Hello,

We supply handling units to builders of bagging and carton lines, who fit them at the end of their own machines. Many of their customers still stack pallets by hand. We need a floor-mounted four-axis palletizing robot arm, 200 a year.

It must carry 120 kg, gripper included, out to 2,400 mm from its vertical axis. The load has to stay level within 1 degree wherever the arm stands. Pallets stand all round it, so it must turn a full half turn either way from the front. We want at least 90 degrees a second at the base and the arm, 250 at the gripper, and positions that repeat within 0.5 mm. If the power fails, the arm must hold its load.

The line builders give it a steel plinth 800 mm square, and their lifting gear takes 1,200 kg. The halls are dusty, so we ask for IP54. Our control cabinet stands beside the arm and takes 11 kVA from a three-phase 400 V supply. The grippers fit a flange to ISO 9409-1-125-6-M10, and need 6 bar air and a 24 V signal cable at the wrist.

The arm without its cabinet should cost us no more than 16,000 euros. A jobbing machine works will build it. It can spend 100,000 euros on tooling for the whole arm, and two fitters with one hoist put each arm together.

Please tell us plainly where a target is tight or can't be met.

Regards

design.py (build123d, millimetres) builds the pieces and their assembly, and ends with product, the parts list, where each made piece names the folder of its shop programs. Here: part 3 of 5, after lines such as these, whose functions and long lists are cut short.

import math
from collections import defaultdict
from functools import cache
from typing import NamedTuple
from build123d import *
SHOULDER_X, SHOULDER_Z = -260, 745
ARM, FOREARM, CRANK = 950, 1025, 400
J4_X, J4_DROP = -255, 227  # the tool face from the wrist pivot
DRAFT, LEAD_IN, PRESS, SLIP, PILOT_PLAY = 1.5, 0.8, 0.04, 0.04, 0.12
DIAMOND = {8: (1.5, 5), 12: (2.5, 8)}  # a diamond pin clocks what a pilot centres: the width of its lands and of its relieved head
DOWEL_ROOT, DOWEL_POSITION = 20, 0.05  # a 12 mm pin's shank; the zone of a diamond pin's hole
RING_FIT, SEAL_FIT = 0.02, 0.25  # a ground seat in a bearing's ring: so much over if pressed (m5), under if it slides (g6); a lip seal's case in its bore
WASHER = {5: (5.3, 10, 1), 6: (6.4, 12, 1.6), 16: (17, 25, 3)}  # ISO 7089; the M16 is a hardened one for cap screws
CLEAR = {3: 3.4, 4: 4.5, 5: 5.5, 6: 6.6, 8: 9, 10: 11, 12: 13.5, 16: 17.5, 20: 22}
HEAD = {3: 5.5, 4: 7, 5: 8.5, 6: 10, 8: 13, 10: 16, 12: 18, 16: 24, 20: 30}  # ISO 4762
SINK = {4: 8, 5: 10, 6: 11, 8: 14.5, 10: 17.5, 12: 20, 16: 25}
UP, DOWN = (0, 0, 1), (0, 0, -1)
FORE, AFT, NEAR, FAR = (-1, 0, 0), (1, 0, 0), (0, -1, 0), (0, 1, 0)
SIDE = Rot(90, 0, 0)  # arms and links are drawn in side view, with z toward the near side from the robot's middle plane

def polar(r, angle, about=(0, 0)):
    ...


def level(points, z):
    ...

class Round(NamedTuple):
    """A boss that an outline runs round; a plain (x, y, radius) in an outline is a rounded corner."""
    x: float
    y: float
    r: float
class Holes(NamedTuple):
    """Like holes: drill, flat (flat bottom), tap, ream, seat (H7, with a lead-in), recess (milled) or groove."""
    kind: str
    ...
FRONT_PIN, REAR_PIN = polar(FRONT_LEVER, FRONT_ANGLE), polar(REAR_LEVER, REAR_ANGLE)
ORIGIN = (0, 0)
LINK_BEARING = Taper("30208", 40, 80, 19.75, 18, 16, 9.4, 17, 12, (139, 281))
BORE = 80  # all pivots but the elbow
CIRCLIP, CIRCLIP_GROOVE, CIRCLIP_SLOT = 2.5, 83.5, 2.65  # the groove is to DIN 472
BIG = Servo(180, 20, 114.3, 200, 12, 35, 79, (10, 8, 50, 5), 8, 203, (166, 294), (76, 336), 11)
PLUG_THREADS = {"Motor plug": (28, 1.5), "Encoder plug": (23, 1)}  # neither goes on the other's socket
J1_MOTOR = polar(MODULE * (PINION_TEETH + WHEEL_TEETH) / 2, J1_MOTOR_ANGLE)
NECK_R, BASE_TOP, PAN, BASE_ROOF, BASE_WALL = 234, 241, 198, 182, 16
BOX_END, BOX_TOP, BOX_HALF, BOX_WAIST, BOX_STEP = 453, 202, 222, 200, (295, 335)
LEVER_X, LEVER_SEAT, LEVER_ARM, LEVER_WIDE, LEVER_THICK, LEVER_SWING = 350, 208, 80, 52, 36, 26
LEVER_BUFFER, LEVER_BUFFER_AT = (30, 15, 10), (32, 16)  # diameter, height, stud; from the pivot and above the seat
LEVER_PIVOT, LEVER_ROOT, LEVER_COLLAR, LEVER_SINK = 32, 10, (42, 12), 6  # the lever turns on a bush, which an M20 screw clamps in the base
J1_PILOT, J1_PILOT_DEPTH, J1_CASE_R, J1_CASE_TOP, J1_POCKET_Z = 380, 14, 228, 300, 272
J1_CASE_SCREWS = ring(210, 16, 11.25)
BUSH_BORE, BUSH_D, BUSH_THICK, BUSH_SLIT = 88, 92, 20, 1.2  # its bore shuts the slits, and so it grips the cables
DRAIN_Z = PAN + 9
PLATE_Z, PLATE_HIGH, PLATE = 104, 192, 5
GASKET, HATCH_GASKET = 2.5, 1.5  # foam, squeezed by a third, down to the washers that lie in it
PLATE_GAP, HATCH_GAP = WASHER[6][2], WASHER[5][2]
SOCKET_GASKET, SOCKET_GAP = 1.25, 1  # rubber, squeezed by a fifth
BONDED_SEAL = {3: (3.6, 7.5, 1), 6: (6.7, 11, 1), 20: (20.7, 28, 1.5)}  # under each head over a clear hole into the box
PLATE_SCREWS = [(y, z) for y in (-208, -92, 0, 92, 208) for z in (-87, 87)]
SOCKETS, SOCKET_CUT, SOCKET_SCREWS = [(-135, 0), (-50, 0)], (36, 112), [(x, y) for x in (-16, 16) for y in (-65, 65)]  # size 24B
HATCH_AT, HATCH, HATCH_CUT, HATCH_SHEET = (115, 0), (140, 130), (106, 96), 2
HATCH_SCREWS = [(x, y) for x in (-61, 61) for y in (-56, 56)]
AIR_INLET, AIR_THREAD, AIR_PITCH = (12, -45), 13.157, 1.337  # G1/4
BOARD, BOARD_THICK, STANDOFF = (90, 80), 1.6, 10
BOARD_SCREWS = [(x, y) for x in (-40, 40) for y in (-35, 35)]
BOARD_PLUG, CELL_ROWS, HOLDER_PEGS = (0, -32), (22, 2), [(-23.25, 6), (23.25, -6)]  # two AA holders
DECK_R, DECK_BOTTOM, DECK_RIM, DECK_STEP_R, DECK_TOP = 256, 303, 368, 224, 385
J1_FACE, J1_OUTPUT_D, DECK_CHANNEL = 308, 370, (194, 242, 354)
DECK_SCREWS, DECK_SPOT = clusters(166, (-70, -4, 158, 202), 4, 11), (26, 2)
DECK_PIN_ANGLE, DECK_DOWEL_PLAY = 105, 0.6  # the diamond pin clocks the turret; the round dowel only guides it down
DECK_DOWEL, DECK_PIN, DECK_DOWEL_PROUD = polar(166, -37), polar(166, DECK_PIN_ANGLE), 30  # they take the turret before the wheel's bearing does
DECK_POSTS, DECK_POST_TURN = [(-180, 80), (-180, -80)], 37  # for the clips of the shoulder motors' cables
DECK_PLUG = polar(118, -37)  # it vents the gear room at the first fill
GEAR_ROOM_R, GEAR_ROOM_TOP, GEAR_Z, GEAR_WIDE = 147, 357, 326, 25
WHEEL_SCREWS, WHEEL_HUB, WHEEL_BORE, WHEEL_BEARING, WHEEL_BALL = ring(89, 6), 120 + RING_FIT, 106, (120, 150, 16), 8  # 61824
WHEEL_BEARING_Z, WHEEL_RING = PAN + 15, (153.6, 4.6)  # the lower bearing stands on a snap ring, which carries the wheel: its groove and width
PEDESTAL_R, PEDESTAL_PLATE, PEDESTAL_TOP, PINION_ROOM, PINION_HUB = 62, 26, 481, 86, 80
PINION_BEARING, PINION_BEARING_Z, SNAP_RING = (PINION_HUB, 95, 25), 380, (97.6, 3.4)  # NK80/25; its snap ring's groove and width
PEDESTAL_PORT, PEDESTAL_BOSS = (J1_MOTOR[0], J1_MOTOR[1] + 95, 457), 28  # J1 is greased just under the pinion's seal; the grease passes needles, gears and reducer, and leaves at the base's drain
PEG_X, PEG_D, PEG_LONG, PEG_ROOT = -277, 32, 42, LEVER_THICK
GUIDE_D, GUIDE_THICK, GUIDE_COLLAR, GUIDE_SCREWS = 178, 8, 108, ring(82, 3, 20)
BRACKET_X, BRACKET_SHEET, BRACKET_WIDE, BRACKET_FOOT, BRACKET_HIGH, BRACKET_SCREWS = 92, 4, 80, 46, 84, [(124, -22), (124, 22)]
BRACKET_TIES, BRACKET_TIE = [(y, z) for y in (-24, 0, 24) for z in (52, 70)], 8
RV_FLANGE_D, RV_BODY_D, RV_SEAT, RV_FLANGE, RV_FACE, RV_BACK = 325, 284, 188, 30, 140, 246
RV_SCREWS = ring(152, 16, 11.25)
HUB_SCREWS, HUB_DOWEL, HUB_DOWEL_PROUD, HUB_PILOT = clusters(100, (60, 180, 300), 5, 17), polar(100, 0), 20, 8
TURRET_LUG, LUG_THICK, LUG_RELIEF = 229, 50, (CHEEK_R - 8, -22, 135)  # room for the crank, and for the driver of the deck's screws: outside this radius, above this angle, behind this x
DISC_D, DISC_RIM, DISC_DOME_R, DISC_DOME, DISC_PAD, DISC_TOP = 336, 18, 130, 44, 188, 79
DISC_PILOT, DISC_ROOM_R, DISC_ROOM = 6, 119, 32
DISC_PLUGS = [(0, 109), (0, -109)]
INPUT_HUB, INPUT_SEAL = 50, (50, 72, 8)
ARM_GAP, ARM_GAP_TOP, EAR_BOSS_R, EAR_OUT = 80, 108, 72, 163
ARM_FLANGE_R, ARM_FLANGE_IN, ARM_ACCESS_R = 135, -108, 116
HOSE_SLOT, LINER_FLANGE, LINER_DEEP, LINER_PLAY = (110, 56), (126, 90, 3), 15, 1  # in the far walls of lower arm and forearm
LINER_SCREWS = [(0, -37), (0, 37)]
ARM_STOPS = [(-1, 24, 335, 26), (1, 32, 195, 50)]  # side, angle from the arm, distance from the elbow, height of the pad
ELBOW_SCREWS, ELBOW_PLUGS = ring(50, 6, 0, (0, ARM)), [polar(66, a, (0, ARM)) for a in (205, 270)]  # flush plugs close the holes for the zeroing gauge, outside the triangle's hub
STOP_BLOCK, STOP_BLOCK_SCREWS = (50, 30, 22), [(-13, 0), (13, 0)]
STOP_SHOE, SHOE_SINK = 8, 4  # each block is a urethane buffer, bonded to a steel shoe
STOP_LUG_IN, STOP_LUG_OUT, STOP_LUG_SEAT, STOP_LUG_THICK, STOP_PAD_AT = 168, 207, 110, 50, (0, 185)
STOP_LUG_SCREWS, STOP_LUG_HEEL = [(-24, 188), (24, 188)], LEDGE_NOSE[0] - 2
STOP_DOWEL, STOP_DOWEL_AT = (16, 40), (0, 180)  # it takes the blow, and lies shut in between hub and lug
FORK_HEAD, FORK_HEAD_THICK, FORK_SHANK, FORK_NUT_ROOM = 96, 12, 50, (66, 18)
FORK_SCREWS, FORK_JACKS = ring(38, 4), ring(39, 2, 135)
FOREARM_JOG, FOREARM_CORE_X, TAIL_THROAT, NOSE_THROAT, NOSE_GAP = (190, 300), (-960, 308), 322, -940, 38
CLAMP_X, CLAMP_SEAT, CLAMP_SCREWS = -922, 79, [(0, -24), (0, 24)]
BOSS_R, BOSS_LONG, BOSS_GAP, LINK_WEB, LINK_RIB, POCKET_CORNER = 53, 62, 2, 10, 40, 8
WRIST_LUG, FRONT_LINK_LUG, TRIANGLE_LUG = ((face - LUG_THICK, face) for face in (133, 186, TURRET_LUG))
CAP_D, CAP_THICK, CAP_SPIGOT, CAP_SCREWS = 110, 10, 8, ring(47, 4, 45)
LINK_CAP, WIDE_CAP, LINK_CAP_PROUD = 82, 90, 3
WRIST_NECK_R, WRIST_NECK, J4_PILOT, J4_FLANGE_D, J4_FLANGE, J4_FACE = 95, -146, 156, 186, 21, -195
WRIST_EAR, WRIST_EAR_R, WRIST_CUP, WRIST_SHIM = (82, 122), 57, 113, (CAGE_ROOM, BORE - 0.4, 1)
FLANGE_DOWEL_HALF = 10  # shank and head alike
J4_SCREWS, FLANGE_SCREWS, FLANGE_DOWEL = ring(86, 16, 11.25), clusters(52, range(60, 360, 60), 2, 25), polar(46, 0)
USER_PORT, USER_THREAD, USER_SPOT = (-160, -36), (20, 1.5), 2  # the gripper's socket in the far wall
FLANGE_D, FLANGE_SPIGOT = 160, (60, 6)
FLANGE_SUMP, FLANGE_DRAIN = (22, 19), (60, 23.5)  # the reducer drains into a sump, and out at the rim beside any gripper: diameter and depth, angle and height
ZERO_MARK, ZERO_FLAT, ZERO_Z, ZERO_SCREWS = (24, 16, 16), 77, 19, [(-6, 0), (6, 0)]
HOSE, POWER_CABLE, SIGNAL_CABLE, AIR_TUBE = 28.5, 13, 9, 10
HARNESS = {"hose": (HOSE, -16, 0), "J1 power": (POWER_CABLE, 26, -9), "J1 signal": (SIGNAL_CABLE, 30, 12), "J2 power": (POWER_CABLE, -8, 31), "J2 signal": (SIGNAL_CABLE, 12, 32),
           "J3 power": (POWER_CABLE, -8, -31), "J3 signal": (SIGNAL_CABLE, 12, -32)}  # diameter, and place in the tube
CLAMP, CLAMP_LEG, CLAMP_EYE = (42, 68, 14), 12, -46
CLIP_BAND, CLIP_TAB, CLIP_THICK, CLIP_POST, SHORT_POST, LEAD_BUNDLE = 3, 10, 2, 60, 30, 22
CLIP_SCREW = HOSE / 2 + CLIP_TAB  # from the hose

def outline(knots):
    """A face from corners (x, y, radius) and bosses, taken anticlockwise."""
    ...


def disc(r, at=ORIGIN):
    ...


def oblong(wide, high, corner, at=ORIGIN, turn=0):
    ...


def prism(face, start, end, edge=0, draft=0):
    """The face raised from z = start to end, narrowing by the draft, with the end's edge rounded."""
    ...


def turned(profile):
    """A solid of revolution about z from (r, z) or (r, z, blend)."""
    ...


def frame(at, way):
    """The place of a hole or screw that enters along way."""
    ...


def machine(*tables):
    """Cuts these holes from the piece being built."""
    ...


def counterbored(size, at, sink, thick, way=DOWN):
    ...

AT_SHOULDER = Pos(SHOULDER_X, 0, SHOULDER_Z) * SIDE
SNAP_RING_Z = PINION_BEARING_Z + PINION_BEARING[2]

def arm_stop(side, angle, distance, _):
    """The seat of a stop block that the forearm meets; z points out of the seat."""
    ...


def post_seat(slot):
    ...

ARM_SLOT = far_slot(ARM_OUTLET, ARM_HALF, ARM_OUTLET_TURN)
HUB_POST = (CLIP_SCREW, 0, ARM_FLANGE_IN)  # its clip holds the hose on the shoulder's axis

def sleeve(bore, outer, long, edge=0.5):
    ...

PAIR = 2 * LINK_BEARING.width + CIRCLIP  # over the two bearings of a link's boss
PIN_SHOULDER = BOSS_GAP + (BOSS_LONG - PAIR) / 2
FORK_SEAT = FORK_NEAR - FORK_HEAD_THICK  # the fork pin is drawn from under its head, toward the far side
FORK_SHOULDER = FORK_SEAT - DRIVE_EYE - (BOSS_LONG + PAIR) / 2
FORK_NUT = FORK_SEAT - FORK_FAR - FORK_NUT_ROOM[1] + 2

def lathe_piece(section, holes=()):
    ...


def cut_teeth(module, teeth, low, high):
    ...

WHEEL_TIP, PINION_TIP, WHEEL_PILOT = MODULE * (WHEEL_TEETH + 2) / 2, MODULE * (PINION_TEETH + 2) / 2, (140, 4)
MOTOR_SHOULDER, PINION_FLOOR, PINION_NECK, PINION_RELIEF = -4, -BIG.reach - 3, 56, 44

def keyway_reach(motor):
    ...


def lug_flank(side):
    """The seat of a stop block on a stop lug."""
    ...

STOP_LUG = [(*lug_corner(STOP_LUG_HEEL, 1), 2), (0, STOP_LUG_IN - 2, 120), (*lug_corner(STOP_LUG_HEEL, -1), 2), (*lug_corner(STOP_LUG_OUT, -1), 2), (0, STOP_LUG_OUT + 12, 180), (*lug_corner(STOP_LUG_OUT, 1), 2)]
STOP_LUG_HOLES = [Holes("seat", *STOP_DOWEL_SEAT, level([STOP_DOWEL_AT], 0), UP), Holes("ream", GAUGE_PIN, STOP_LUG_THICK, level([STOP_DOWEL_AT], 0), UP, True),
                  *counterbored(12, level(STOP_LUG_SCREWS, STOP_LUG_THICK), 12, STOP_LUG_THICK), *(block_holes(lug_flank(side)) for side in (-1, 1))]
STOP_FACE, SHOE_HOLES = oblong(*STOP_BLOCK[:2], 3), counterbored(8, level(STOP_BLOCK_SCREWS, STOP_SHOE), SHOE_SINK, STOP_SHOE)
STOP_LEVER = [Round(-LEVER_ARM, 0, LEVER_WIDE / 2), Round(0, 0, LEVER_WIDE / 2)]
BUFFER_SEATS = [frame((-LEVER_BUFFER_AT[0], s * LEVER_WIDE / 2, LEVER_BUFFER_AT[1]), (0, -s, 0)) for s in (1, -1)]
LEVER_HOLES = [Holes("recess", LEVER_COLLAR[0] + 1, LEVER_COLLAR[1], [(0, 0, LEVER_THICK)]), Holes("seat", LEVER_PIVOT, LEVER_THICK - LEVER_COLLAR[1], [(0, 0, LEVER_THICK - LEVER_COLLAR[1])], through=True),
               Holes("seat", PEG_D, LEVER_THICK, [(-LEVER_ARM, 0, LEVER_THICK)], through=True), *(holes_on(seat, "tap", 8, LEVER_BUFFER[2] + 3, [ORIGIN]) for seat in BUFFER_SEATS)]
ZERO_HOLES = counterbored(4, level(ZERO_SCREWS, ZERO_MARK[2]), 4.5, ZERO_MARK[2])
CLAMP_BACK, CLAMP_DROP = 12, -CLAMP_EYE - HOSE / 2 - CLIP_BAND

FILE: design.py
CLAMP_SIDE = [(CLAMP_BACK, 0, 0), (CLAMP_BACK, CLAMP[2], 2), (CLAMP_BACK - CLAMP[0] - 4, CLAMP[2], 8), (CLAMP_BACK - CLAMP[0] - 4, -CLAMP_DROP, 1),
              (CLAMP_BACK - CLAMP[0] - 4 + CLAMP_LEG, -CLAMP_DROP, 1), (CLAMP_BACK - CLAMP[0] - 4 + CLAMP_LEG, 0, 9)]
CLAMP_WIDE = 2 * NOSE_GAP - 14
CLIP_X = CLAMP_SIDE[2][0] + CLAMP_LEG / 2
CLAMP_HOLES = [Holes("drill", CLEAR[6], CLAMP[2], level(CLAMP_SCREWS, CLAMP[2]), through=True), Holes("tap", 6, 13, [(CLIP_X, CLIP_SCREW, -CLAMP_DROP)], UP)]


def flat_piece(face, thick, holes=()):
    with BuildPart() as piece:
        extrude(face, thick, dir=UP)
        machine(holes)
    return piece.part


def make_stop_lug():
    return flat_piece(outline(STOP_LUG), STOP_LUG_THICK, STOP_LUG_HOLES)


def make_stop_shoe():
    return flat_piece(STOP_FACE, STOP_SHOE, SHOE_HOLES)


def make_stop_block():
    with BuildPart() as block:
        add(prism(STOP_FACE, STOP_SHOE, STOP_BLOCK[2], 2, 2))
        machine([Holes("drill", SINK[8] + 0.5, STOP_BLOCK[2] - STOP_SHOE, level(STOP_BLOCK_SCREWS, STOP_BLOCK[2]), through=True)])
    return block.part


def make_slot_liner():
    """Its rounded mouths keep the hose off the casting's edge."""
    (long, wide, wall), (a, b) = LINER_FLANGE, (size - 2 * LINER_PLAY for size in HOSE_SLOT)
    with BuildPart() as liner:
        extrude(oblong(long, wide, 24), wall, dir=UP, taper=1)
        add(prism(oblong(a, b, b), 0, -LINER_DEEP, draft=1))
        add([prism(oblong(a - 2 * wall - 0.5, b - 2 * wall - 0.5, b), 0, end, draft=-1) for end in (wall, -LINER_DEEP)], mode=Mode.SUBTRACT)
        fillet([edge for k in (0, -1) for edge in liner.faces().sort_by(Axis.Z)[k].inner_wires()[0].edges()], wall - 1)
        machine([Holes("drill", CLEAR[5], wall, level(LINER_SCREWS, wall), through=True)])
    return liner.part


def make_stop_lever():
    return flat_piece(outline(STOP_LEVER), LEVER_THICK, LEVER_HOLES)


def make_zero_mark():
    return flat_piece(oblong(*ZERO_MARK[:2], 2), ZERO_MARK[2], ZERO_HOLES)


def make_hose_clamp():
    with BuildPart() as clamp:
        extrude(Plane.XZ * outline(CLAMP_SIDE), CLAMP_WIDE / 2, both=True)
        machine(CLAMP_HOLES)
    return clamp.part


# ---- Sheet pieces and the board ----
def about(centre, points):
    return [(centre[0] + x, centre[1] + y) for x, y in points]


PLATE_WIDE, PLATE_CORNER, GASKET_RIM, EARTH_AT, EARTH_WASHER = 2 * BOX_HALF - 8, 6, 18, (12, 45), 0.7
PLATE_CUTS = [*((*SOCKET_CUT, 3, at) for at in SOCKETS), (*HATCH_CUT, 4, HATCH_AT)]
PLATE_CLEAR = [*((CLEAR[6], at) for at in [*PLATE_SCREWS, EARTH_AT]), (20.5, AIR_INLET)]
PLATE_TAPS = [Holes("tap", 4, PLATE, level([p for at in SOCKETS for p in about(at, SOCKET_SCREWS)], PLATE), through=True),
              Holes("tap", 5, PLATE, level(about(HATCH_AT, HATCH_SCREWS), PLATE), through=True)]
GASKET_CUTS, GASKET_CLEAR = [(PLATE_WIDE - 2 * GASKET_RIM, PLATE_HIGH - 2 * GASKET_RIM, 6, ORIGIN)], [(WASHER[6][1], at) for at in PLATE_SCREWS]
HATCH_CLEAR = [*((CLEAR[5], at) for at in HATCH_SCREWS), *((CLEAR[3], at) for at in BOARD_SCREWS)]
END_PLATE, PLATE_GASKET = (((PLATE_WIDE, PLATE_HIGH), PLATE_CORNER, *openings) for openings in ((PLATE_CUTS, PLATE_CLEAR), (GASKET_CUTS, GASKET_CLEAR)))
BATTERY_HATCH, HATCH_FOAM = (HATCH, 4, [], HATCH_CLEAR), (HATCH, 4, [(*HATCH_CUT, 4, ORIGIN)], [(WASHER[5][1], at) for at in HATCH_SCREWS])
BRACKET_BEND, BRACKET_CORNER = BRACKET_SHEET, 8


def blank(size, corner, cuts, clear):
    with BuildSketch() as flat:
        RectangleRounded(*size, corner)
        add([*(oblong(*cut) for cut in cuts), *(disc(d / 2, at) for d, at in clear)], mode=Mode.SUBTRACT)
    return flat.face()


def make_end_plate():
    return flat_piece(blank(*END_PLATE), PLATE, PLATE_TAPS)


def make_plate_gasket():
    return flat_piece(blank(*PLATE_GASKET), GASKET)


def make_battery_hatch():
    return flat_piece(blank(*BATTERY_HATCH), HATCH_SHEET)


def make_hatch_gasket():
    return flat_piece(blank(*HATCH_FOAM), HATCH_GASKET)


def bush_face():
    """Each cable is pushed in sideways, through its own slit."""
    with BuildSketch() as bush:
        Circle(BUSH_D / 2)
        for d, x, y in HARNESS.values():
            with Locations(Location((x, y), math.degrees(math.atan2(y, x)))):
                Circle(d / 2, mode=Mode.SUBTRACT)
                Rectangle(BUSH_D, BUSH_SLIT, align=(Align.MIN, Align.CENTER), mode=Mode.SUBTRACT)
    return bush.face()


def shim_face():
    return (disc(WRIST_SHIM[1] / 2) - disc(WRIST_SHIM[0] / 2)).face()


def make_wrist_shim():
    return flat_piece(shim_face(), WRIST_SHIM[2])


def make_harness_bush():
    return flat_piece(bush_face(), BUSH_THICK)


def make_battery_board():
    return flat_piece(blank(BOARD, 0.5, [], [*((3.2, at) for at in BOARD_SCREWS), *((2.65, at) for y in CELL_ROWS for at in about((0, y), HOLDER_PEGS))]), BOARD_THICK)


def make_cable_bracket():
    t, x = BRACKET_SHEET, BRACKET_X
    side = [(x, 0, BRACKET_BEND + t), (x + BRACKET_FOOT, 0, 0), (x + BRACKET_FOOT, t, 0), (x + t, t, BRACKET_BEND), (x + t, BRACKET_HIGH, 0), (x, BRACKET_HIGH, 0)]
    with BuildPart() as bracket:
        extrude(Plane.XZ * outline(side), BRACKET_WIDE / 2, both=True)
        fillet(bracket.edges().filter_by(Axis.X).group_by(Axis.Z)[-1] + bracket.edges().filter_by(Axis.Z).group_by(Axis.X)[-1], BRACKET_CORNER)
        machine([Holes("drill", CLEAR[8], t, level(BRACKET_SCREWS, t), through=True), Holes("drill", BRACKET_TIE, t, [(x, *p) for p in BRACKET_TIES], AFT, True)])
    return bracket.part


# ---- Bought: fasteners, bearings and seals ----
def hex_socket(across, top, deep):
    with BuildSketch(Plane.XY.offset(top)) as socket:
        RegularPolygon(across / 2, 6, major_radius=False)
    extrude(socket.sketch, -deep, mode=Mode.SUBTRACT)


def cap_screw(d, long):
    r, head = d / 2, HEAD[d] / 2
    with BuildPart() as screw:
        add(turned([(0, -long), (r - 0.5, -long), (r, 0.5 - long), (r, 0), (head, 0), (head, 0.9 * d), (head - 0.1 * d, d), (0, d)]))
        hex_socket({3: 2.5, 4: 3, 5: 4, 6: 5, 8: 6, 10: 8, 12: 10, 16: 14, 20: 17}[d], d, 0.55 * d)
    return screw.part


def hex_nut(d, across, high):
    with BuildPart() as nut:
        with BuildSketch():
            RegularPolygon(across / 2, 6, major_radius=False)
            Circle(d / 2, mode=Mode.SUBTRACT)
        extrude(amount=high)
    return nut.part


def socket_piece(section, across, top, deep):
    """A plug with a hexagon socket."""
    with BuildPart() as piece:
        add(turned(section))
        hex_socket(across, top, deep)
    return piece.part


def screw_plug(d, long, collar, high, across):
    return socket_piece([(0, -long), (d / 2, -long), (d / 2, 0), (collar / 2, 0), (collar / 2, high - 0.5), (collar / 2 - 0.5, high), (0, high)], across, high, high + long / 3)


def lock_nut(d, outer, high):
    with BuildPart() as nut:
        add(turned(sleeve(d, outer, high, 1)))
        with PolarLocations(outer / 2, 4):
            Box(4, 5, 3 * high, mode=Mode.SUBTRACT)
    return nut.part


def taper_plug(d, long):
    return socket_piece([(0, -long), (d / 2 - 0.6, -long), (d / 2, 1 - long), (d / 2, 0), (0, 0)], d / 2, 0, long / 2)


GREASE_NIPPLE_D = 8  # thread, major diameter
GREASE_NIPPLE_DEEP = 5.5  # length of the thread
GREASE_NIPPLE_AF = 9  # hexagon, across flats
GREASE_NIPPLE_BODY = 3  # height of the hexagon
GREASE_NIPPLE_ANGLE = 0  # the head's lean from the thread's axis
GREASE_NIPPLE_Z = 3  # height at which the head's axis leaves the thread's
GREASE_NIPPLE_OUT = 0  # along the head's axis to its foot
GREASE_NIPPLE_HEAD = 6.5  # diameter of the head's bead, which the coupler grips


def make_grease_nipple_nipple():
    lean = math.radians(GREASE_NIPPLE_ANGLE)
    along = (math.sin(lean), 0, math.cos(lean))
    with BuildPart() as nipple:
        Cylinder(GREASE_NIPPLE_D / 2, GREASE_NIPPLE_DEEP, align=(Align.CENTER, Align.CENTER, Align.MAX))
        chamfer(nipple.edges().group_by(Axis.Z)[0], 0.6)
        with BuildSketch():
            RegularPolygon(GREASE_NIPPLE_AF / 2, 6, major_radius=False, rotation=30)  # a flat faces +x
        extrude(amount=GREASE_NIPPLE_BODY)
        with BuildSketch(Plane(origin=(0, 0, GREASE_NIPPLE_Z), x_dir=(along[2], 0, -along[0]), z_dir=(0, -1, 0))):  # half the head
            f = GREASE_NIPPLE_OUT
            Polygon((0, 0), (3, 0), (3, f), (2.45, f + 1.4), (2.45, f + 2.8), (GREASE_NIPPLE_HEAD / 2, f + 3.8), (GREASE_NIPPLE_HEAD / 2, f + 4.9), (1.6, f + 7.5), (0, f + 7.5), align=None)
        revolve(axis=Axis((0, 0, GREASE_NIPPLE_Z), along))
        with Locations(Plane(origin=(0, 0, GREASE_NIPPLE_Z), x_dir=(along[2], 0, -along[0]), z_dir=along).offset(GREASE_NIPPLE_OUT + 7.5)):
            Cylinder(1, 1, mode=Mode.SUBTRACT)
            with Locations((0, 0, -0.9)):
                Sphere(0.9)  # the ball that closes it
        with Locations((0, 0, -GREASE_NIPPLE_DEEP)):
            Cylinder(1.25, GREASE_NIPPLE_DEEP + GREASE_NIPPLE_Z, align=(Align.CENTER, Align.CENTER, Align.MIN), mode=Mode.SUBTRACT)
    return nipple.part


def clip_post(long):
    with BuildPart() as post:
        add([hex_nut(6, 10, long), prism(disc(3), -10, long - 12)])
    return post.part


def lever_buffer():
    d, high, stud = LEVER_BUFFER
    return turned([(0, -stud), (4, -stud), (4, 0), (d / 2, 0), (d / 2, high, 2), (0, high)])


def washer(d):
    return turned(sleeve(*WASHER[d], 0.1))


def bonded_seal(d):
    return turned(sleeve(*BONDED_SEAL[d], 0.1))


def p_clip(d):
    """Its two tabs lie under z = 0, with their hole on the axis; what it holds runs along x."""
    r, off = d / 2 + CLIP_BAND, d / 2 + CLIP_TAB
    with BuildPart() as band:
        with BuildSketch(Plane.YZ):
            with Locations((-off, -r)):
                Circle(r)
                Circle(d / 2, mode=Mode.SUBTRACT)
            Polygon((1 - off, -CLIP_THICK), (8, -CLIP_THICK), (8, 0), (1 - off, 0), align=None)
        extrude(amount=CLAMP_LEG / 2, both=True)
        Cylinder(3.2, 6, mode=Mode.SUBTRACT)
    return band.part


def toothed_washer():
    with BuildPart() as star:
        add(turned(sleeve(6.4, 11, EARTH_WASHER, 0.1)))
        with PolarLocations(5.5, 8):
            Box(2, 1.4, 2, mode=Mode.SUBTRACT)
    return star.part


def dowel(d, long):
    return turned([(0, 0), (d / 2 - 1, 0), (d / 2, 1), (d / 2, long - 1), (d / 2 - 1, long), (0, long)])


def diamond_pin(d, proud, root=DOWEL_ROOT):
    """A round shank, and a head that is relieved along x: only its two lands, on y, touch the hole."""
    r, head, top, (land, wide) = d / 2, (d - SLIP) / 2, root + proud, DIAMOND[d]
    with BuildPart() as pin:
        add(turned([(0, 0), (r - 1, 0), (r, 1), (r, root), (head, root), (head, top - 2), (head - 1, top), (0, top)]))
        with BuildSketch(Plane.XY.offset(root)):
            Circle(d)
            tip = math.sqrt(head**2 - land**2 / 4) * wide / (wide - land)
            Polygon((wide / 2, 0), (0, tip), (-wide / 2, 0), (0, -tip), align=None, mode=Mode.SUBTRACT)
        extrude(amount=proud, mode=Mode.SUBTRACT)
    return pin.part


def parallel_key(motor, less=0):
    return prism(oblong(motor.key[2], motor.key[0] - less, motor.key[0]), 0, motor.key[1])


def o_ring(bore, cord):
    return Solid.make_torus((bore + cord) / 2, cord / 2)


def snap_ring(groove, wide):
    with BuildPart() as clip:
        with BuildSketch():
            Circle(groove / 2)
            Circle(groove / 2 - wide, mode=Mode.SUBTRACT)
            Rectangle(groove / 8, groove, align=(Align.CENTER, Align.MAX), mode=Mode.SUBTRACT)
        extrude(amount=CIRCLIP)
    return clip.part


def shaft_seal(d, outer, wide):
    """Its air side lies on z = 0."""
    r, room = d / 2, (outer + SEAL_FIT - d) / 2
    case = [(r + a * room, b * wide) for a, b in ((0.93, 0), (1, 0.1), (1, 0.9), (0.93, 1), (0.76, 1), (0.72, 0.95), (0.72, 0.28))]
    lip = [(r + a * wide, b * wide) for a, b in ((0.3, 0.28), (0.25, 0.42), (0.36, 0.8), (0.3, 0.95), (0.23, 0.95), (0, 0.72), (0.205, 0.28), (0.22, 0))]
    return turned(case + lip)


def rolling_cone(b):
    """Middle of the rollers, apex of the raceways, and the rollers' own half angle."""
    lean = math.radians(b.lean)
    slant, middle = (b.bore + b.od) / 4 / math.sin(lean), b.width - 0.53 * b.cone
    return slant, middle - slant * math.cos(lean), math.atan(b.roller / 2 / slant)


def taper_cup(b):
    """The cup's back lies on z = 0, the cone's back at z = width."""
    _, apex, half = rolling_cone(b)
    slope = math.tan(math.radians(b.lean) + half)
    return turned([(0.04 - apex * slope, 0), (b.od / 2, 0, 1), (b.od / 2, b.cup), (0.04 + (b.cup - apex) * slope, b.cup)])


def taper_cone(b):
    slant, apex, half = rolling_cone(b)
    slope, long, low, high = math.tan(math.radians(b.lean) - half), 0.66 * b.cone, b.width - 0.87 * b.cone, b.width - 0.19 * b.cone
    r_low, r_high = ((z - apex) * slope + 0.3 for z in (low, high))
    with BuildPart() as cone:
        add(turned([(b.bore / 2, b.width - b.cone), (r_low, b.width - b.cone), (r_low, low), (r_high, high), (r_high + 0.35 * b.roller, high + 1), (r_high + 0.35 * b.roller, b.width), (b.bore / 2, b.width, 1)]))
        with Locations(*[Rot(0, 0, 360 * k / b.rollers) * Pos(0, 0, apex) * Rot(0, b.lean, 0) * Pos(0, 0, slant) for k in range(b.rollers)]):
            Cone((slant - long / 2) * math.tan(half), (slant + long / 2) * math.tan(half), long)
    return cone.part


def ball_ring(outer):
    bore, od, wide = WHEEL_BEARING
    middle = (bore + od) / 2
    with BuildPart() as race:
        add(turned(sleeve(middle + 4, od, wide) if outer else sleeve(bore, middle - 4, wide)))
        with Locations((0, 0, wide / 2)):
            Torus(middle / 2, (WHEEL_BALL + SLIP * outer) / 2, mode=Mode.SUBTRACT if outer else Mode.ADD)
    return race.part


# ---- Bought: servo motors, from the flange's face, with the sockets toward -y ----
def motor_sockets(m):
    """Power and brake, then encoder: the face of each socket, z outward."""
    return [frame((0, -m.frame / 2 - 14, m.body - 4), FAR), frame((0, -m.cap[0] / 2 - 22, (m.cover[1] + m.cap[1]) / 2), FAR)]


def socket_nose(at, deep, plug):
    r = PLUG_THREADS[plug][0] / 2
    add(at * turned([(0, -deep), (r + 3, -deep), (r + 3, 0), (r, 0), (r, 14), (0, 14)]))


def servo_stator(m):
    half, notch, shield = m.frame / 2, m.circle / 2 / math.sqrt(2) - HEAD[m.screw] / 2 - 3, m.body - m.flange
    with BuildPart() as stator:
        add(prism(oblong(m.frame - 4, m.frame - 4, 4), m.flange, shield))
        add(prism(oblong(m.frame, m.frame, 4), shield, m.body))
        for turn in range(0, 360, 90):  # the laminations lie back between ribs; the corners make way for the screws
            add(Rot(0, 0, turn) * prism(oblong(8, 2 * notch - 46, 2, (half - 1, 0)), m.flange + 12, shield - 6), mode=Mode.SUBTRACT)
            add([Rot(0, 0, turn) * prism(oblong(8, 3, 0, (half - 1, s * (notch - 6 * k))), m.flange, shield) for s in (-1, 1) for k in (1, 2, 3)], mode=Mode.SUBTRACT)
            add(Rot(0, 0, turn) * prism(oblong(60, 60, 12, (notch + 30, notch + 30)), m.flange, m.body), mode=Mode.SUBTRACT)
        add(prism(oblong(m.frame, m.frame, m.frame / 9), 0, m.flange))
        for x, y in ((notch - 8, half - 7), (half - 7, notch - 8)):  # the heads of its tie screws
            add([Rot(0, 0, turn) * Pos(x, y, m.body - 1) * cap_screw(5, 1) for turn in range(0, 360, 90)])
        add(prism(disc((m.pilot - PILOT_PLAY) / 2), 0, -3))
        add(prism(disc(0.3 * m.frame + 0.5), m.flange, shield), mode=Mode.SUBTRACT)
        add(prism(disc(m.shaft / 2 + 2.55), -3, m.body), mode=Mode.SUBTRACT)
        socket_nose(motor_sockets(m)[0], 13.9, "Motor plug")
        add(prism(oblong(38, 8, 2, (0, -half - 2)), m.body - 24, m.body))
        machine([Holes("drill", CLEAR[m.screw], m.flange, level(m.screws, m.flange), through=True)])
    return stator.part


def servo_brake(m):
    """The spring-applied brake in its cover."""
    d, end = m.cover
    with BuildPart() as brake:
        add(turned([(m.shaft / 2 + 2.55, m.body), (d / 2, m.body), (d / 2, end, 8), (m.shaft / 2 + 2.55, end)]))
        add(turned([(m.shaft / 2 + 8, end - 26), (d / 2 - 16, end - 26), (d / 2 - 16, end - 12), (m.shaft / 2 + 8, end - 12)]), mode=Mode.SUBTRACT)
        if m.fins:
            skin = turned([(d / 2 - 5, m.body + 8), (d, m.body + 8), (d, end + 1), (m.cap[0] / 2 + 8, end + 1), (m.cap[0] / 2 + 8, end - 4), (d / 2 - 5, end - 4)])
            bank = [skin & prism(oblong(d, 3, 0, (d / 2, 6 * (k - (m.fins - 1) / 2))), 0, end + 2) for k in range(m.fins)]
            add([Rot(0, 0, turn) * groove for turn in range(0, 360, 90) for groove in bank], mode=Mode.SUBTRACT)
    return brake.part


def servo_encoder(m):
    (d, end), start = m.cap, m.cover[1]
    with BuildPart() as encoder:
        add(turned([(8.5, start), (d / 2, start), (d / 2, end, 5), (0, end), (0, start + 22), (8.5, start + 22)]))
        socket_nose(motor_sockets(m)[1], 28, "Encoder plug")
        add(prism(disc(d), start - 10, start), mode=Mode.SUBTRACT)
        machine([Holes("flat", 6, 3, level([polar(d / 3, -45)], end))])  # the cap's screw
    return encoder.part


def key_seat(m):
    return Location(Plane((m.shaft / 2 - m.key[3], 0, -m.reach + 6 + m.key[2] / 2), x_dir=UP, z_dir=AFT))


def servo_rotor(m):
    r, core, shield = m.shaft / 2, 0.3 * m.frame, m.body - m.flange
    with BuildPart() as rotor:
        add(turned([(0, -m.reach), (r - 1, -m.reach), (r, 1 - m.reach), (r, MOTOR_SHOULDER), (r + 2.5, MOTOR_SHOULDER), (r + 2.5, m.flange + 0.1), (core, m.flange + 10), (core, shield - 10), (r + 2.5, shield - 0.1),
                    (r + 2.5, m.cover[1] - 2), (8, m.cover[1] - 2), (8, m.cover[1] + 20), (0, m.cover[1] + 20)]))
        add(key_seat(m) * parallel_key(m, PRESS / 2), mode=Mode.SUBTRACT)
        machine([Holes("tap", m.centre, 22, [(0, 0, -m.reach)], UP)])
    return rotor.part


PLUG_LONG, PLUG_OUTLET = 52, 34


def angled_plug(name):
    """It screws on along z; the cable leaves along x."""
    r = PLUG_THREADS[name][0] / 2
    with BuildPart() as plug:
        add(turned([(r, 0), (r + 4, 0), (r + 4, 20), (r + 1.5, 21), (r + 1.5, 26), (r + 3, 27), (r + 3, PLUG_LONG + 16, r + 1), (0, PLUG_LONG + 16), (0, 15), (r, 15)]))
        add(Pos(0, 0, PLUG_LONG - 4) * Rot(0, 90, 0) * turned([(0, 0), (r - 3, 0), (r - 3, PLUG_OUTLET - 8), (r - 5, PLUG_OUTLET), (0, PLUG_OUTLET)]))
    return plug.part


# ---- Bought: cycloidal reducers ----
def o_groove(bore, face, way):
    """The groove of a 3.5 mm O-ring in an end face."""
    add(turned(sleeve(bore, bore + 10, 2.6, 0.1)).moved(Pos(0, 0, face - 2.6 * (way < 0))), mode=Mode.SUBTRACT)


J1_BOTTOM, J1_RACE, J1_SLEEVE_R, J1_SLEEVE_RIM, J1_SLEEVE_FLANGE = PAN + 7, 178, 65, 101, 312
J1_RINGS, RV_RING, CRANK_RING, J4_RING, FLANGE_RING = (386, 300), 258, 228, 143, 68
J1_OUTPUT_TAPS = Holes("tap", 16, 36, level(DECK_SCREWS, J1_FACE))
J1_SLEEVE_TAPS = Holes("tap", 8, GEAR_Z - J1_SLEEVE_FLANGE, level(WHEEL_SCREWS, GEAR_Z), through=True)
J2_TAPS = Holes("tap", 16, 30, level(HUB_SCREWS, RV_FACE), UP)
J4_TAPS = Holes("tap", 10, 20, level(FLANGE_SCREWS, J4_FACE), UP)
RV_SPIGOT, RV_RACE, RV_BOSS, J3_SEAT = RV_SEAT + RV_FLANGE + DISC_PILOT - 0.1, 121, 268, RV_BACK - 16
MOTOR_FACE = RV_SEAT + RV_FLANGE + DISC_TOP
BIG_INPUT, SMALL_INPUT = 141, 109  # the input gears' tips, from the motors' faces


def j1_case():
    pilot = (J1_PILOT - PILOT_PLAY) / 2
    with BuildPart() as case:
        add(turned([(J1_RACE, J1_BOTTOM + 3), (J1_RACE + 4, J1_BOTTOM + 3), (J1_RACE + 4, BASE_TOP - 13), (pilot, BASE_TOP - 12), (pilot, BASE_TOP), (J1_CASE_R, BASE_TOP), (J1_CASE_R, J1_CASE_TOP), (J1_RACE, J1_CASE_TOP)]))
        add([prism(oblong(60, 56, 16, polar(J1_CASE_R - 2, a), a), J1_POCKET_Z, J1_CASE_TOP) for a in (11.25 + 22.5 * k for k in range(16))], mode=Mode.SUBTRACT)
        machine(counterbored(12, level(J1_CASE_SCREWS, J1_POCKET_Z), 12, J1_POCKET_Z - BASE_TOP))
        o_groove(J1_RINGS[0], BASE_TOP, 1)
    return case.part


def j1_output():
    rim, bore, seat = (J1_OUTPUT_D - PILOT_PLAY) / 2, (WHEEL_BEARING[1] - RING_FIT) / 2, WHEEL_BEARING_Z + WHEEL_BEARING[2]
    with BuildPart() as output:
        add(turned([(bore, J1_BOTTOM), (J1_RACE + 3, J1_BOTTOM), (J1_RACE + 3, J1_BOTTOM + 2.9), (J1_RACE - 0.05, J1_BOTTOM + 2.9), (J1_RACE - 0.05, J1_CASE_TOP + 0.1), (rim, J1_CASE_TOP + 0.1), (rim, J1_FACE - 1), (rim - 1, J1_FACE), (J1_SLEEVE_R + 0.5, J1_FACE),
                    (J1_SLEEVE_R + 0.5, seat + 1), (bore - 4, seat + 1), (bore - 4, seat), (bore, seat)]))
        machine([J1_OUTPUT_TAPS, Holes("flat", 12, DOWEL_ROOT + 1, level([DECK_DOWEL, DECK_PIN], J1_FACE)), Holes("groove", WHEEL_RING[0], CIRCLIP_SLOT, [(0, 0, WHEEL_BEARING_Z)])])
        o_groove(J1_RINGS[1], J1_FACE, -1)
    return output.part


def j1_sleeve():
    seat, pilot = WHEEL_BEARING_Z + WHEEL_BEARING[2], (WHEEL_PILOT[0] - SLIP) / 2
    return lathe_piece([(WHEEL_BORE / 2, WHEEL_BEARING_Z), (WHEEL_HUB / 2, WHEEL_BEARING_Z), (WHEEL_HUB / 2, seat), (J1_SLEEVE_R, seat), (J1_SLEEVE_R, J1_SLEEVE_FLANGE), (J1_SLEEVE_RIM, J1_SLEEVE_FLANGE), (J1_SLEEVE_RIM, GEAR_Z),
                        (pilot, GEAR_Z), (pilot, GEAR_Z + 3), (WHEEL_BORE / 2, GEAR_Z + 3)], [J1_SLEEVE_TAPS])


def shoulder_case():
    body, back = (RV_BODY_D - PILOT_PLAY) / 2, RV_SEAT + RV_FLANGE
    with BuildPart() as case:
        add(turned([(RV_RACE, RV_FACE + 6), (body - 1, RV_FACE + 6), (body, RV_FACE + 7), (body, RV_SEAT), (RV_FLANGE_D / 2, RV_SEAT), (RV_FLANGE_D / 2, back), (body, back), (body, RV_SPIGOT - 1), (body - 1, RV_SPIGOT), (RV_RACE, RV_SPIGOT)]))
        machine([Holes("drill", CLEAR[12], RV_FLANGE, level(RV_SCREWS, back), through=True)])
        o_groove(RV_RING, RV_SPIGOT, -1)
    return case.part


def shoulder_output(screw_holes):
    pilot, r, mesh = (BORE - SLIP) / 2, RV_RACE - 0.05, MOTOR_FACE - BIG.reach - 10
    return lathe_piece([(0, RV_FACE - 7), (pilot - 1, RV_FACE - 7), (pilot, RV_FACE - 6), (pilot, RV_FACE), (r + 6, RV_FACE), (r + 6, RV_FACE + 5.9), (r, RV_FACE + 5.9), (r, RV_SEAT + RV_FLANGE - 2), (115, RV_SEAT + RV_FLANGE - 2), (115, RV_BACK),
                        (64, RV_BACK), (64, RV_BOSS), (INPUT_HUB / 2 + 2, RV_BOSS), (INPUT_HUB / 2 + 2, mesh), (16, mesh), (16, RV_FACE + 5), (0, RV_FACE + 5)], [*screw_holes, Holes("flat", 12, DOWEL_ROOT + 1, level([HUB_DOWEL], RV_FACE), UP)])


def through_bolt_output():
    with BuildPart() as output:
        add(shoulder_output(counterbored(16, level(HUB_SCREWS, RV_BACK), RV_BACK - J3_SEAT, RV_BACK - RV_FACE)))
        o_groove(CRANK_RING, RV_FACE, 1)
    return output.part


def j4_case():
    pilot, under = (J4_PILOT - PILOT_PLAY) / 2, WRIST_NECK - J4_FLANGE
    with BuildPart() as case:
        add(turned([(62, J4_FACE + 3), (pilot, J4_FACE + 3), (pilot, under), (J4_FLANGE_D / 2, under), (J4_FLANGE_D / 2, WRIST_NECK), (pilot, WRIST_NECK), (pilot, WRIST_NECK + 7), (pilot - 0.9, WRIST_NECK + 7.9), (62, WRIST_NECK + 7.9)]))
        add(prism(oblong(18, 18, 2, (-J4_FLANGE_D / 2 + 9.5, 0)), J4_FACE + 3, under))  # the fixed zero mark
        machine([Holes("drill", CLEAR[8], J4_FLANGE, level(J4_SCREWS, WRIST_NECK), through=True)])
        o_groove(J4_RING, WRIST_NECK + 7.9, -1)
    return case.part


def j4_output():
    recess, top, bore = FLANGE_SPIGOT[0] / 2, WRIST_NECK + 12, FLANGE_SUMP[0] / 2
    with BuildPart() as output:
        add(turned([(bore, J4_FACE + 7), (recess, J4_FACE + 7), (recess, J4_FACE), (68, J4_FACE), (68, J4_FACE + 2.9), (61.95, J4_FACE + 2.9), (61.95, top - 4), (65, top - 4), (65, top), (bore, top)]))
        machine([J4_TAPS, Holes("flat", 8, FLANGE_DOWEL_HALF + 1, level([FLANGE_DOWEL], J4_FACE), UP)])
        o_groove(FLANGE_RING, J4_FACE, 1)
    return output.part


def input_gear(m, hub, tip, stem):
    """The reducer's first pinion, bored and keyed for the motor's shaft."""
    with BuildPart() as gear:
        add(turned([(CLEAR[m.centre] / 2, -tip), (stem / 2, -tip), (stem / 2, -m.reach - 8), (hub / 2 - 2, -m.reach - 5), (hub / 2, -m.reach), (hub / 2, MOTOR_SHOULDER - 1), (m.shaft / 2, MOTOR_SHOULDER - 1), (m.shaft / 2, -m.reach), (CLEAR[m.centre] / 2, -m.reach)]))
        Box(keyway_reach(m), m.key[0], m.reach, align=(Align.MIN, Align.CENTER, Align.MAX), mode=Mode.SUBTRACT)
        cut_teeth(stem / 20, 18, -tip, 18 - tip)
    return gear.part


# ---- Bought: connectors and air fittings ----
SOCKET_FLANGE, SOCKET_HIGH, SOCKET_BACK, USER_TAIL = (43, 140, 4), 29, 18, 22


def heavy_socket():
    with BuildPart() as socket:
        add(prism(oblong(*SOCKET_FLANGE[:2], 4), 0, SOCKET_FLANGE[2]))
        add(prism(oblong(SOCKET_FLANGE[0], 120, 5), SOCKET_FLANGE[2], SOCKET_HIGH))
        add(prism(oblong(*SOCKET_CUT, 3), SOCKET_HIGH - 10, SOCKET_HIGH), mode=Mode.SUBTRACT)
        add(prism(oblong(SOCKET_CUT[0] - 2, SOCKET_CUT[1] - 4, 3), 0, -SOCKET_BACK))
        machine([Holes("drill", CLEAR[4], SOCKET_FLANGE[2], level(SOCKET_SCREWS, SOCKET_FLANGE[2]), through=True)])
        machine([Holes("flat", 4, 12, [(x, 12 * k - 42, SOCKET_HIGH - 10) for x in (-7, 7) for k in range(8)])])
    return socket.part


def socket_gasket():
    return flat_piece(blank(SOCKET_FLANGE[:2], 4, [(*SOCKET_CUT, 3, ORIGIN)], [(CLEAR[4], at) for at in SOCKET_SCREWS]), SOCKET_GASKET)


def socket_lever():
    half = SOCKET_FLANGE[0] / 2
    cheek = outline([Round(40, 14, 6), (70, 16, 3), (84, 34, 2), (75, 40, 2), (64, 30, 3), (36, 34, 3)])
    with BuildPart() as lever:
        add(Plane.YZ * prism(cheek, -half - 3, half + 3))
        add(Plane.YZ * prism(oblong(70, 60, 0, (35.5, 30)), -half, half), mode=Mode.SUBTRACT)
    return lever.part


def push_in_fitting():
    with BuildPart() as fitting:
        add(turned([(4, -8), (AIR_THREAD / 2, -8), (AIR_THREAD / 2, 0), (8, 0), (8, 20), (7, 20), (7, 23), (AIR_TUBE / 2, 23), (AIR_TUBE / 2, 6), (4, 6)]))
        add(hex_nut(15, 17, 8))
    return fitting.part


def user_socket():
    r = USER_THREAD[0] / 2
    with BuildPart() as socket:
        add(turned([(0, -USER_TAIL), (6, -USER_TAIL), (6, -12), (r, -12), (r, 0), (7.5, 0), (7.5, 16), (6, 16), (6, 8), (0, 8)]))
        add(hex_nut(14, 24, 4))
    return socket.part


def bulkhead_union():
    with BuildPart() as union:
        add(turned([(AIR_TUBE / 2, -24), (10, -24), (10, 0), (9, 0), (9, 18), (AIR_TUBE / 2, 18)]))
        add(hex_nut(16, 24, 6))
    return union.part


# ---- Where each copy stands, what it moves with, how it is held and how it comes in ----
PLACES, BODIES, JOINS, SCREWS = defaultdict(list), defaultdict(list), [], {}
FLIP, TURN_OVER = Rot(180, 0, 0), Rot(0, 180, 0)
ELBOW = AT_SHOULDER * Pos(0, ARM)
WRIST = Pos(SHOULDER_X - FOREARM, 0, SHOULDER_Z + ARM)
YELLOW, BLACK, ZINC, STEEL = "#f7d426 paint", "#2b2b2d paint", "#dfe8a8 zinc steel", "blackened steel"


def put(name, body, place, pressed_in=None):
    PLACES[name].append(place)
    copy = f"{name}-{len(PLACES[name])}"
    BODIES[body].append(copy)
    if pressed_in:
        JOINS.append([copy, pressed_in, "press"])
    return copy


def step(copies, place, travel=150):
    """These copies come in from the side that z of this place points to."""
    return {"put": copies if isinstance(copies, list) else [copies], "from": [round(v, 4) for v in Plane(place).z_dir], "travel": travel}


def fit(name, body, place, pressed_in=None, travel=150):
    return step(put(name, body, place, pressed_in), place, travel)


def screws(name, size, body, seats, finish=STEEL):
    SCREWS[name] = (*size, finish)
    return step([put(name, body, seat) for seat in seats], seats[0], size[1] + 15)


def seats(place, points, z=0):
    return [place * Pos(*p[:2], z) for p in points]


def group(name, steps, place, travel=400):
    return [{"group": name, "steps": steps}, step("@" + name, place, travel)]

def taper(kind, place, housing, outer_body, inner_body, shaft=None):
    """A bearing with its cup's back at this place; one ring is pressed, in the housing or on the shaft, and the other slides."""
    return step([put(kind + " cup", outer_body, place, housing), put(kind + " cone", inner_body, place, shaft)], place, 60)


def clip(place, housing, body, name="Circlip", travel=70):
    ring_step = fit(name, body, place, travel=travel)
    JOINS.append([ring_step["put"][0], housing, "snap"])
    return ring_step


def eye_set(place, housing, body, pin_body, seals=1):
    """Circlip, two bearings, shim and seal in a link's boss, whose inner face is at this place."""
    middle = place * Pos(0, 0, BOSS_LONG / 2)
    steps = [clip(middle * Pos(0, 0, -CIRCLIP / 2), housing, body), taper("Link bearing", middle * FLIP * Pos(0, 0, CIRCLIP / 2), housing, body, pin_body),
             fit("Link shim", pin_body, middle * Pos(0, 0, LINK_BEARING.cone - PAIR / 2), travel=60), taper("Link bearing", middle * Pos(0, 0, CIRCLIP / 2), housing, body, pin_body)]
    for side in [middle * FLIP, middle][:seals]:
        steps.append(step(put("Link seal", body, side * Pos(0, 0, BOSS_LONG / 2 - 0.5) * FLIP, housing), side, 30))
    return steps


def link_pin(place, lug, body):
    """A pin pressed into a lug and drawn home from behind."""
    return [fit("Link pin", body, place, lug, 60), screws("Pin screw", (12, 40), body, [place * Pos(0, 0, -LUG_THICK) * FLIP])]


def close_eye(place, housing, body, pin_body, cap="Link cap"):
    steps = [fit("Link nut", pin_body, place * Pos(0, 0, PIN_SHOULDER + PAIR), travel=30), fit(cap, body, place * Pos(0, 0, BOSS_GAP + BOSS_LONG), housing, 30)]
    return steps + ([fit("Cap plug", body, place * Pos(0, 0, BOSS_GAP + BOSS_LONG + LINK_CAP_PROUD - 0.5), travel=20)] if cap == "Link cap" else [])


def pivot_cap(place, body):
    return [fit("Pivot cap", body, place, travel=30), screws("Cap screw", (5, 14), body, seats(place, CAP_SCREWS, CAP_THICK - 5), YELLOW)]


def stop_block(seat, body):
    shoe, buffer = put("Stop shoe", body, seat), put("Stop block", body, seat)
    JOINS.append([buffer, shoe, "overmould"])
    return [*group(buffer.lower(), [{"put": [shoe]}, step(buffer, seat, 30)], seat, 30), screws("Block screw", (8, 16), body, seats(seat, STOP_BLOCK_SCREWS, STOP_SHOE - SHOE_SINK))]


def hub_stop(place, hub, body):
    return [fit("Stop dowel", body, place * Pos(*STOP_DOWEL_AT, -STOP_DOWEL[1] / 2), hub, 30), fit("Stop lug", body, place, travel=30),
            screws("Stop lug screw", (12, 60), body, seats(place, STOP_LUG_SCREWS, STOP_LUG_THICK - 12), YELLOW), *(s for side in (-1, 1) for s in stop_block(place * lug_flank(side), body))]


def grease_points(place, body, ways, inlet="Grease nipple"):
    """The relief plug comes out while grease goes in."""
    return [fit(name, body, place * frame(way.at[0], way.way), travel=15) for name, way in zip((inlet, "Relief plug"), ways)]


def relief_plugs(place, body, ways):
    return [fit("Relief plug", body, place * frame(way.at[0], way.way), travel=15) for way in ways]


def hose_slot(place, body):
    """The liner in a far wall's slot, and the clip before it."""
    seat = post_seat(place) * Pos(0, 0, SHORT_POST)
    return [fit("Slot liner", body, place, travel=25), screws("Liner screw", (5, 12), body, seats(place, LINER_SCREWS, LINER_FLANGE[2])), fit("Short clip post", body, post_seat(place), travel=30),
            step(put("Hose clip", body, seat * FLIP), seat, 30), screws("Clip screw", (6, 12), body, [seat * Pos(0, 0, CLIP_THICK)])]


def post_clip(name, post, place, body):
    """A clip at this place, on top of a post."""
    return [fit("Clip post", body, post, travel=30), step(put(name, body, place), post, 50), screws("Clip screw", (6, 12), body, [post * Pos(0, 0, CLIP_POST + CLIP_THICK)])]


LEADS = {}


def servo(axis, m, place, body, gear, outlets, turn=0, finish=STEEL):
    """A motor with its key and first gear on the bench; then its screws and plugs on the robot."""
    size, rotor, shaft = "Servo" if m is BIG else "Wrist servo", axis + " rotor", place * Rot(0, 0, turn)
    parts = [put(f"{size} {part}", body, place) for part in ("stator", "brake", "encoder")] + [put(size + " rotor", rotor, shaft)]
    bench = [{"put": parts}, fit(size + " key", rotor, shaft * key_seat(m), parts[3], 15), *gear(rotor, shaft)]
    steps = [*group(axis + " motor", bench, place, 200), screws(size + " screw" if finish == STEEL else "Pedestal screw", (m.screw, 40 if m is BIG else 25), body, seats(place, m.screws, m.flange), finish)]
    plugs = [socket * Rot(0, 0, outlet) for socket, outlet in zip((place * s for s in motor_sockets(m)), outlets)]
    LEADS[axis] = [[body, list((p * Pos(PLUG_OUTLET, 0, PLUG_LONG - 4)).position), list(Plane(p).x_dir)] for p in plugs]
    return steps + [fit(name, body, plug, travel=20) for name, plug in zip(PLUG_THREADS, plugs)]


def first_gear(name, tip, size):
    return lambda rotor, shaft: [step(put(name, rotor, shaft), shaft * FLIP, 100), screws("Gear screw" if size[0] == 8 else "Wrist gear screw", size, rotor, [shaft * Pos(0, 0, -tip) * FLIP])]


def j1_pinion(rotor, shaft):
    washer = shaft * Pos(0, 0, PINION_FLOOR) * FLIP
    return [step(put("Pinion", rotor, shaft), shaft * FLIP, 100), fit("Pinion washer", rotor, washer, travel=90), screws("Pinion screw", (8, 25), rotor, [washer * Pos(0, 0, 6)])]


def o_ring_at(name, body, place, face, way):
    return step(put(name, body, place * Pos(0, 0, face + way * 1.3)), place if way < 0 else place * FLIP, 20)


def washers(name, body, places, travel=20):
    return step([put(name, body, place) for place in places], places[0], travel)


def grease_plugs(body, places):
    return [fit("Grease plug", body, place, travel=30) for place in places]


def shoulder_drive(axis, place, driven, outlets, before_disc):
    """Reducer, disc and motor of one side; z of the place points outward."""
    output, cover = place * Rot(0, 0, 180 * (axis == "J2")), place * Pos(0, 0, RV_SEAT + RV_FLANGE)
    unit = [put(axis + " reducer case", "turret", place), put(axis + " reducer output", driven, output)]
    bench = [{"put": unit}, fit("Hub dowel", driven, output * Pos(*HUB_DOWEL, RV_FACE + DOWEL_ROOT) * FLIP, unit[1], 30), o_ring_at("Shoulder O-ring", "turret", place, RV_SPIGOT, -1)]
    bench += [o_ring_at("Crank O-ring", driven, place, RV_FACE, 1)] if driven == "crank" else []
    lid = put("Motor disc", "turret", cover)
    reducer = [*group(axis + " reducer", bench, place, 200), *before_disc(output), step(lid, place, 80), screws("Disc screw", (12, 70), "turret", seats(cover, RV_SCREWS, DISC_RIM), YELLOW),
               step(put("Input seal", "turret", cover * Pos(0, 0, DISC_TOP - 19 + INPUT_SEAL[2]) * FLIP, lid), place, 40), *grease_plugs("turret", seats(cover, DISC_PLUGS, DISC_DOME - 1.5))]
    return reducer, servo(axis, BIG, place * Pos(0, 0, MOTOR_FACE), "turret", first_gear(axis + " input gear", BIG_INPUT, (8, 80)), outlets)


def fork_pin(place, body):
    """The pin of the drive link in a fork, at this place in the side view."""
    head = place * Pos(0, 0, FORK_SEAT) * FLIP
    return [step(put("Fork pin", body, head), place, 180), screws("Fork screw", (8, 20), body, seats(place, FORK_SCREWS, FORK_SEAT + FORK_HEAD_THICK - 8), YELLOW),
            fit("Fork sleeve", body, head * Pos(0, 0, FORK_SHOULDER + PAIR), travel=70), fit("Link nut", body, head * Pos(0, 0, FORK_NUT), travel=30)]


HOME = Pos()
END = Location(Plane((BOX_END, 0, PLATE_Z), x_dir=FAR, z_dir=AFT))
INSIDE = END * Pos(0, 0, PLATE_GAP)
END_FACE = INSIDE * Pos(0, 0, PLATE)
HATCH_SEAT = END_FACE * Pos(*HATCH_AT)
HATCH_PLACE = HATCH_SEAT * Pos(0, 0, HATCH_GAP)
BOARD_PLACE = HATCH_PLACE * Pos(0, 0, -STANDOFF) * TURN_OVER
LEVER = Pos(LEVER_X, 0, LEVER_SEAT)
J4_AXIS = WRIST * Pos(J4_X, 0)
FLANGE = J4_AXIS * Pos(0, 0, -J4_DROP)
LUG, TRIANGLE_REAR = (p * Pos(*REAR_PIN, TURRET_LUG) for p in (AT_SHOULDER, ELBOW))
WRIST_SIDE_VIEW, FRONT_LINK = WRIST * SIDE, ELBOW * Pos(*FRONT_PIN)
WRIST_PIN, FRONT_LINK_PIN = WRIST_SIDE_VIEW * Pos(*FRONT_PIN, WRIST_LUG[1]), FRONT_LINK * Pos(0, 0, FRONT_LINK_LUG[1])
CRANK_PIN, TAIL_PIN = AT_SHOULDER * Pos(CRANK, 0), ELBOW * Pos(CRANK, 0)
FAR_SIDE, FROM_FRONT, FROM_REAR = AT_SHOULDER * TURN_OVER, frame((0, 0, 0), AFT), frame((0, 0, 0), FORE)

# The base and J1
base = put("Base", "base", HOME)
j1_unit = [put("J1 reducer case", "base", HOME), put("J1 reducer output", "turret", HOME), put("J1 reducer sleeve", "centre gear", HOME)]
turret = put("Turret", "turret", HOME)
wheel = put("Centre wheel", "centre gear", Pos(0, 0, GEAR_Z))


def wheel_bearing(z, housing, shaft, side):
    return step([put("Wheel bearing outer ring", "turret", Pos(0, 0, z), housing), put("Wheel bearing inner ring", "centre gear", Pos(0, 0, z), shaft)], side, 40)


lever, DECK_SEAT = put("Stop lever", "stop lever", LEVER), DECK_TOP - DECK_SPOT[1]
DECK_CLIPS = [Pos(x, y, DECK_TOP + CLIP_POST + CLIP_THICK) * Rot(0, 0, 180 - DECK_POST_TURN if y > 0 else DECK_POST_TURN) for x, y in DECK_POSTS]
ORDER = [
    {"put": [base]}, fit("Cable tube", "base", HOME, base, 60), fit("Drain plug", "base", frame((0, NECK_R - 1, DRAIN_Z), NEAR), travel=30),
    *group("stop lever", [{"put": [lever]}, fit("Stop peg", "stop lever", LEVER * Pos(-LEVER_ARM, 0, LEVER_THICK), lever, 50),
                          *(fit("Lever buffer", "stop lever", LEVER * seat, travel=20) for seat in BUFFER_SEATS)], HOME, 200),
    fit("Lever bush", "base", LEVER, travel=60), screws("Lever screw", (20, 70), "base", [LEVER * Pos(0, 0, LEVER_THICK - LEVER_SINK)]),
    *group("J1 reducer", [{"put": j1_unit}, fit("Deck dowel", "turret", Pos(*DECK_DOWEL, J1_FACE - DOWEL_ROOT), j1_unit[1], 30),
                          fit("Deck diamond pin", "turret", Pos(*DECK_PIN, J1_FACE - DOWEL_ROOT) * Rot(0, 0, DECK_PIN_ANGLE), j1_unit[1], 30), wheel_bearing(WHEEL_BEARING_Z, j1_unit[1], j1_unit[2], FLIP),
                          clip(Pos(0, 0, WHEEL_BEARING_Z) * FLIP, j1_unit[1], "turret", "Wheel circlip", 30), o_ring_at("Base O-ring", "base", HOME, BASE_TOP, 1)], HOME, 250),
    screws("Case screw", (12, 40), "base", seats(HOME, J1_CASE_SCREWS, J1_POCKET_Z - 12)),
    o_ring_at("Deck O-ring", "turret", HOME, J1_FACE, -1),
    *group("centre wheel", [{"put": [wheel]}, wheel_bearing(GEAR_ROOM_TOP, None, wheel, HOME)], HOME, 100), screws("Wheel screw", (8, 30), "centre gear", seats(HOME, WHEEL_SCREWS, GEAR_Z + GEAR_WIDE - 9)),
    *group("turret", [{"put": [turret]}, fit("Stop peg", "turret", Pos(PEG_X, 0, DECK_BOTTOM) * FLIP, turret, 50), step(put("Tube seal", "turret", Pos(0, 0, DECK_TOP) * FLIP, turret), HOME, 30),
                      fit("Pinion bearing", "turret", Pos(*J1_MOTOR, PINION_BEARING_Z), turret, 120), clip(Pos(*J1_MOTOR, SNAP_RING_Z), turret, "turret", "Pinion circlip", 100),
                      step(put("Pinion seal", "turret", Pos(*J1_MOTOR, PEDESTAL_TOP - 7) * FLIP, turret), HOME, 30),
                      {"put": [put("Guide ring", "turret", Pos(0, 0, DECK_TOP))], "path": [[0, 0, 20], [0, -40, 0], [0, 0, 700]]},
                      screws("Guide screw", (5, 16), "turret", seats(HOME, GUIDE_SCREWS, DECK_TOP + GUIDE_THICK)), *grease_plugs("turret", [Pos(*DECK_PLUG, DECK_TOP - 1.5), frame(PEDESTAL_PORT, NEAR)])], HOME, 200),
    washers("Deck washer", "turret", seats(HOME, DECK_SCREWS, DECK_SEAT), 600), screws("Deck screw", (16, 110), "turret", seats(HOME, DECK_SCREWS, DECK_SEAT + WASHER[16][2]), YELLOW),
    *(s for post, place in zip(seats(HOME, DECK_POSTS, DECK_TOP), DECK_CLIPS) for s in post_clip("Lead clip", post, place, "turret")),
    fit("Harness bush", "turret", Pos(0, 0, DECK_TOP + GUIDE_THICK), "Guide ring-1", 25),
    fit("Cable bracket", "turret", Pos(0, 0, DECK_TOP)), screws("Bracket screw", (8, 16), "turret", seats(HOME, BRACKET_SCREWS, DECK_TOP + BRACKET_SHEET))]

# The shoulder
lower_arm, crank = put("Lower arm", "lower arm", AT_SHOULDER), put("Crank", "crank", AT_SHOULDER)
HUB_CLIP = AT_SHOULDER * Pos(*HUB_POST) * Pos(0, 0, CLIP_POST) * Rot(0, 0, 90) * FLIP
j2_reducer, j2_motor = shoulder_drive("J2", FAR_SIDE, "lower arm", (90, 0), lambda output: [
    screws("Arm screw", (16, 45), "lower arm", seats(AT_SHOULDER, HUB_SCREWS, ARM_FLANGE_IN - 12), YELLOW)])
j3_reducer, j3_motor = shoulder_drive("J3", AT_SHOULDER, "crank", (270, 0), lambda output: [screws("Crank screw", (16, 120), "crank", seats(output, HUB_SCREWS, J3_SEAT))])
ORDER += [
    *group("lower arm", [{"put": [lower_arm]}, *hub_stop(FAR_SIDE * Pos(0, 0, STOP_LUG_SEAT), lower_arm, "lower arm"), *(s for stop in ARM_STOPS for s in stop_block(AT_SHOULDER * arm_stop(*stop), "lower arm")),
                         *post_clip("Hose clip", AT_SHOULDER * Pos(*HUB_POST), HUB_CLIP, "lower arm"), *hose_slot(AT_SHOULDER * ARM_SLOT, "lower arm"),
                         step([put("Flush plug", "lower arm", seat) for seat in seats(AT_SHOULDER, ELBOW_PLUGS, EAR_OUT)], AT_SHOULDER, 30)], HOME, 500),
    *j2_reducer,
    {"group": "crank", "steps": [{"put": [crank]}, *hub_stop(AT_SHOULDER * Pos(0, 0, STOP_LUG_SEAT), crank, "crank")]}, {"put": ["@crank"], "path": [[0, 10, -8], [650, 0, 0]]},
    *link_pin(LUG, turret, "turret"), *j3_reducer, *j2_motor, *j3_motor]

# The elbow
forearm, elbow_shaft = put("Forearm", "forearm", ELBOW), put("Elbow shaft", "lower arm", ELBOW)
SIDES = (ELBOW * TURN_OVER, ELBOW)
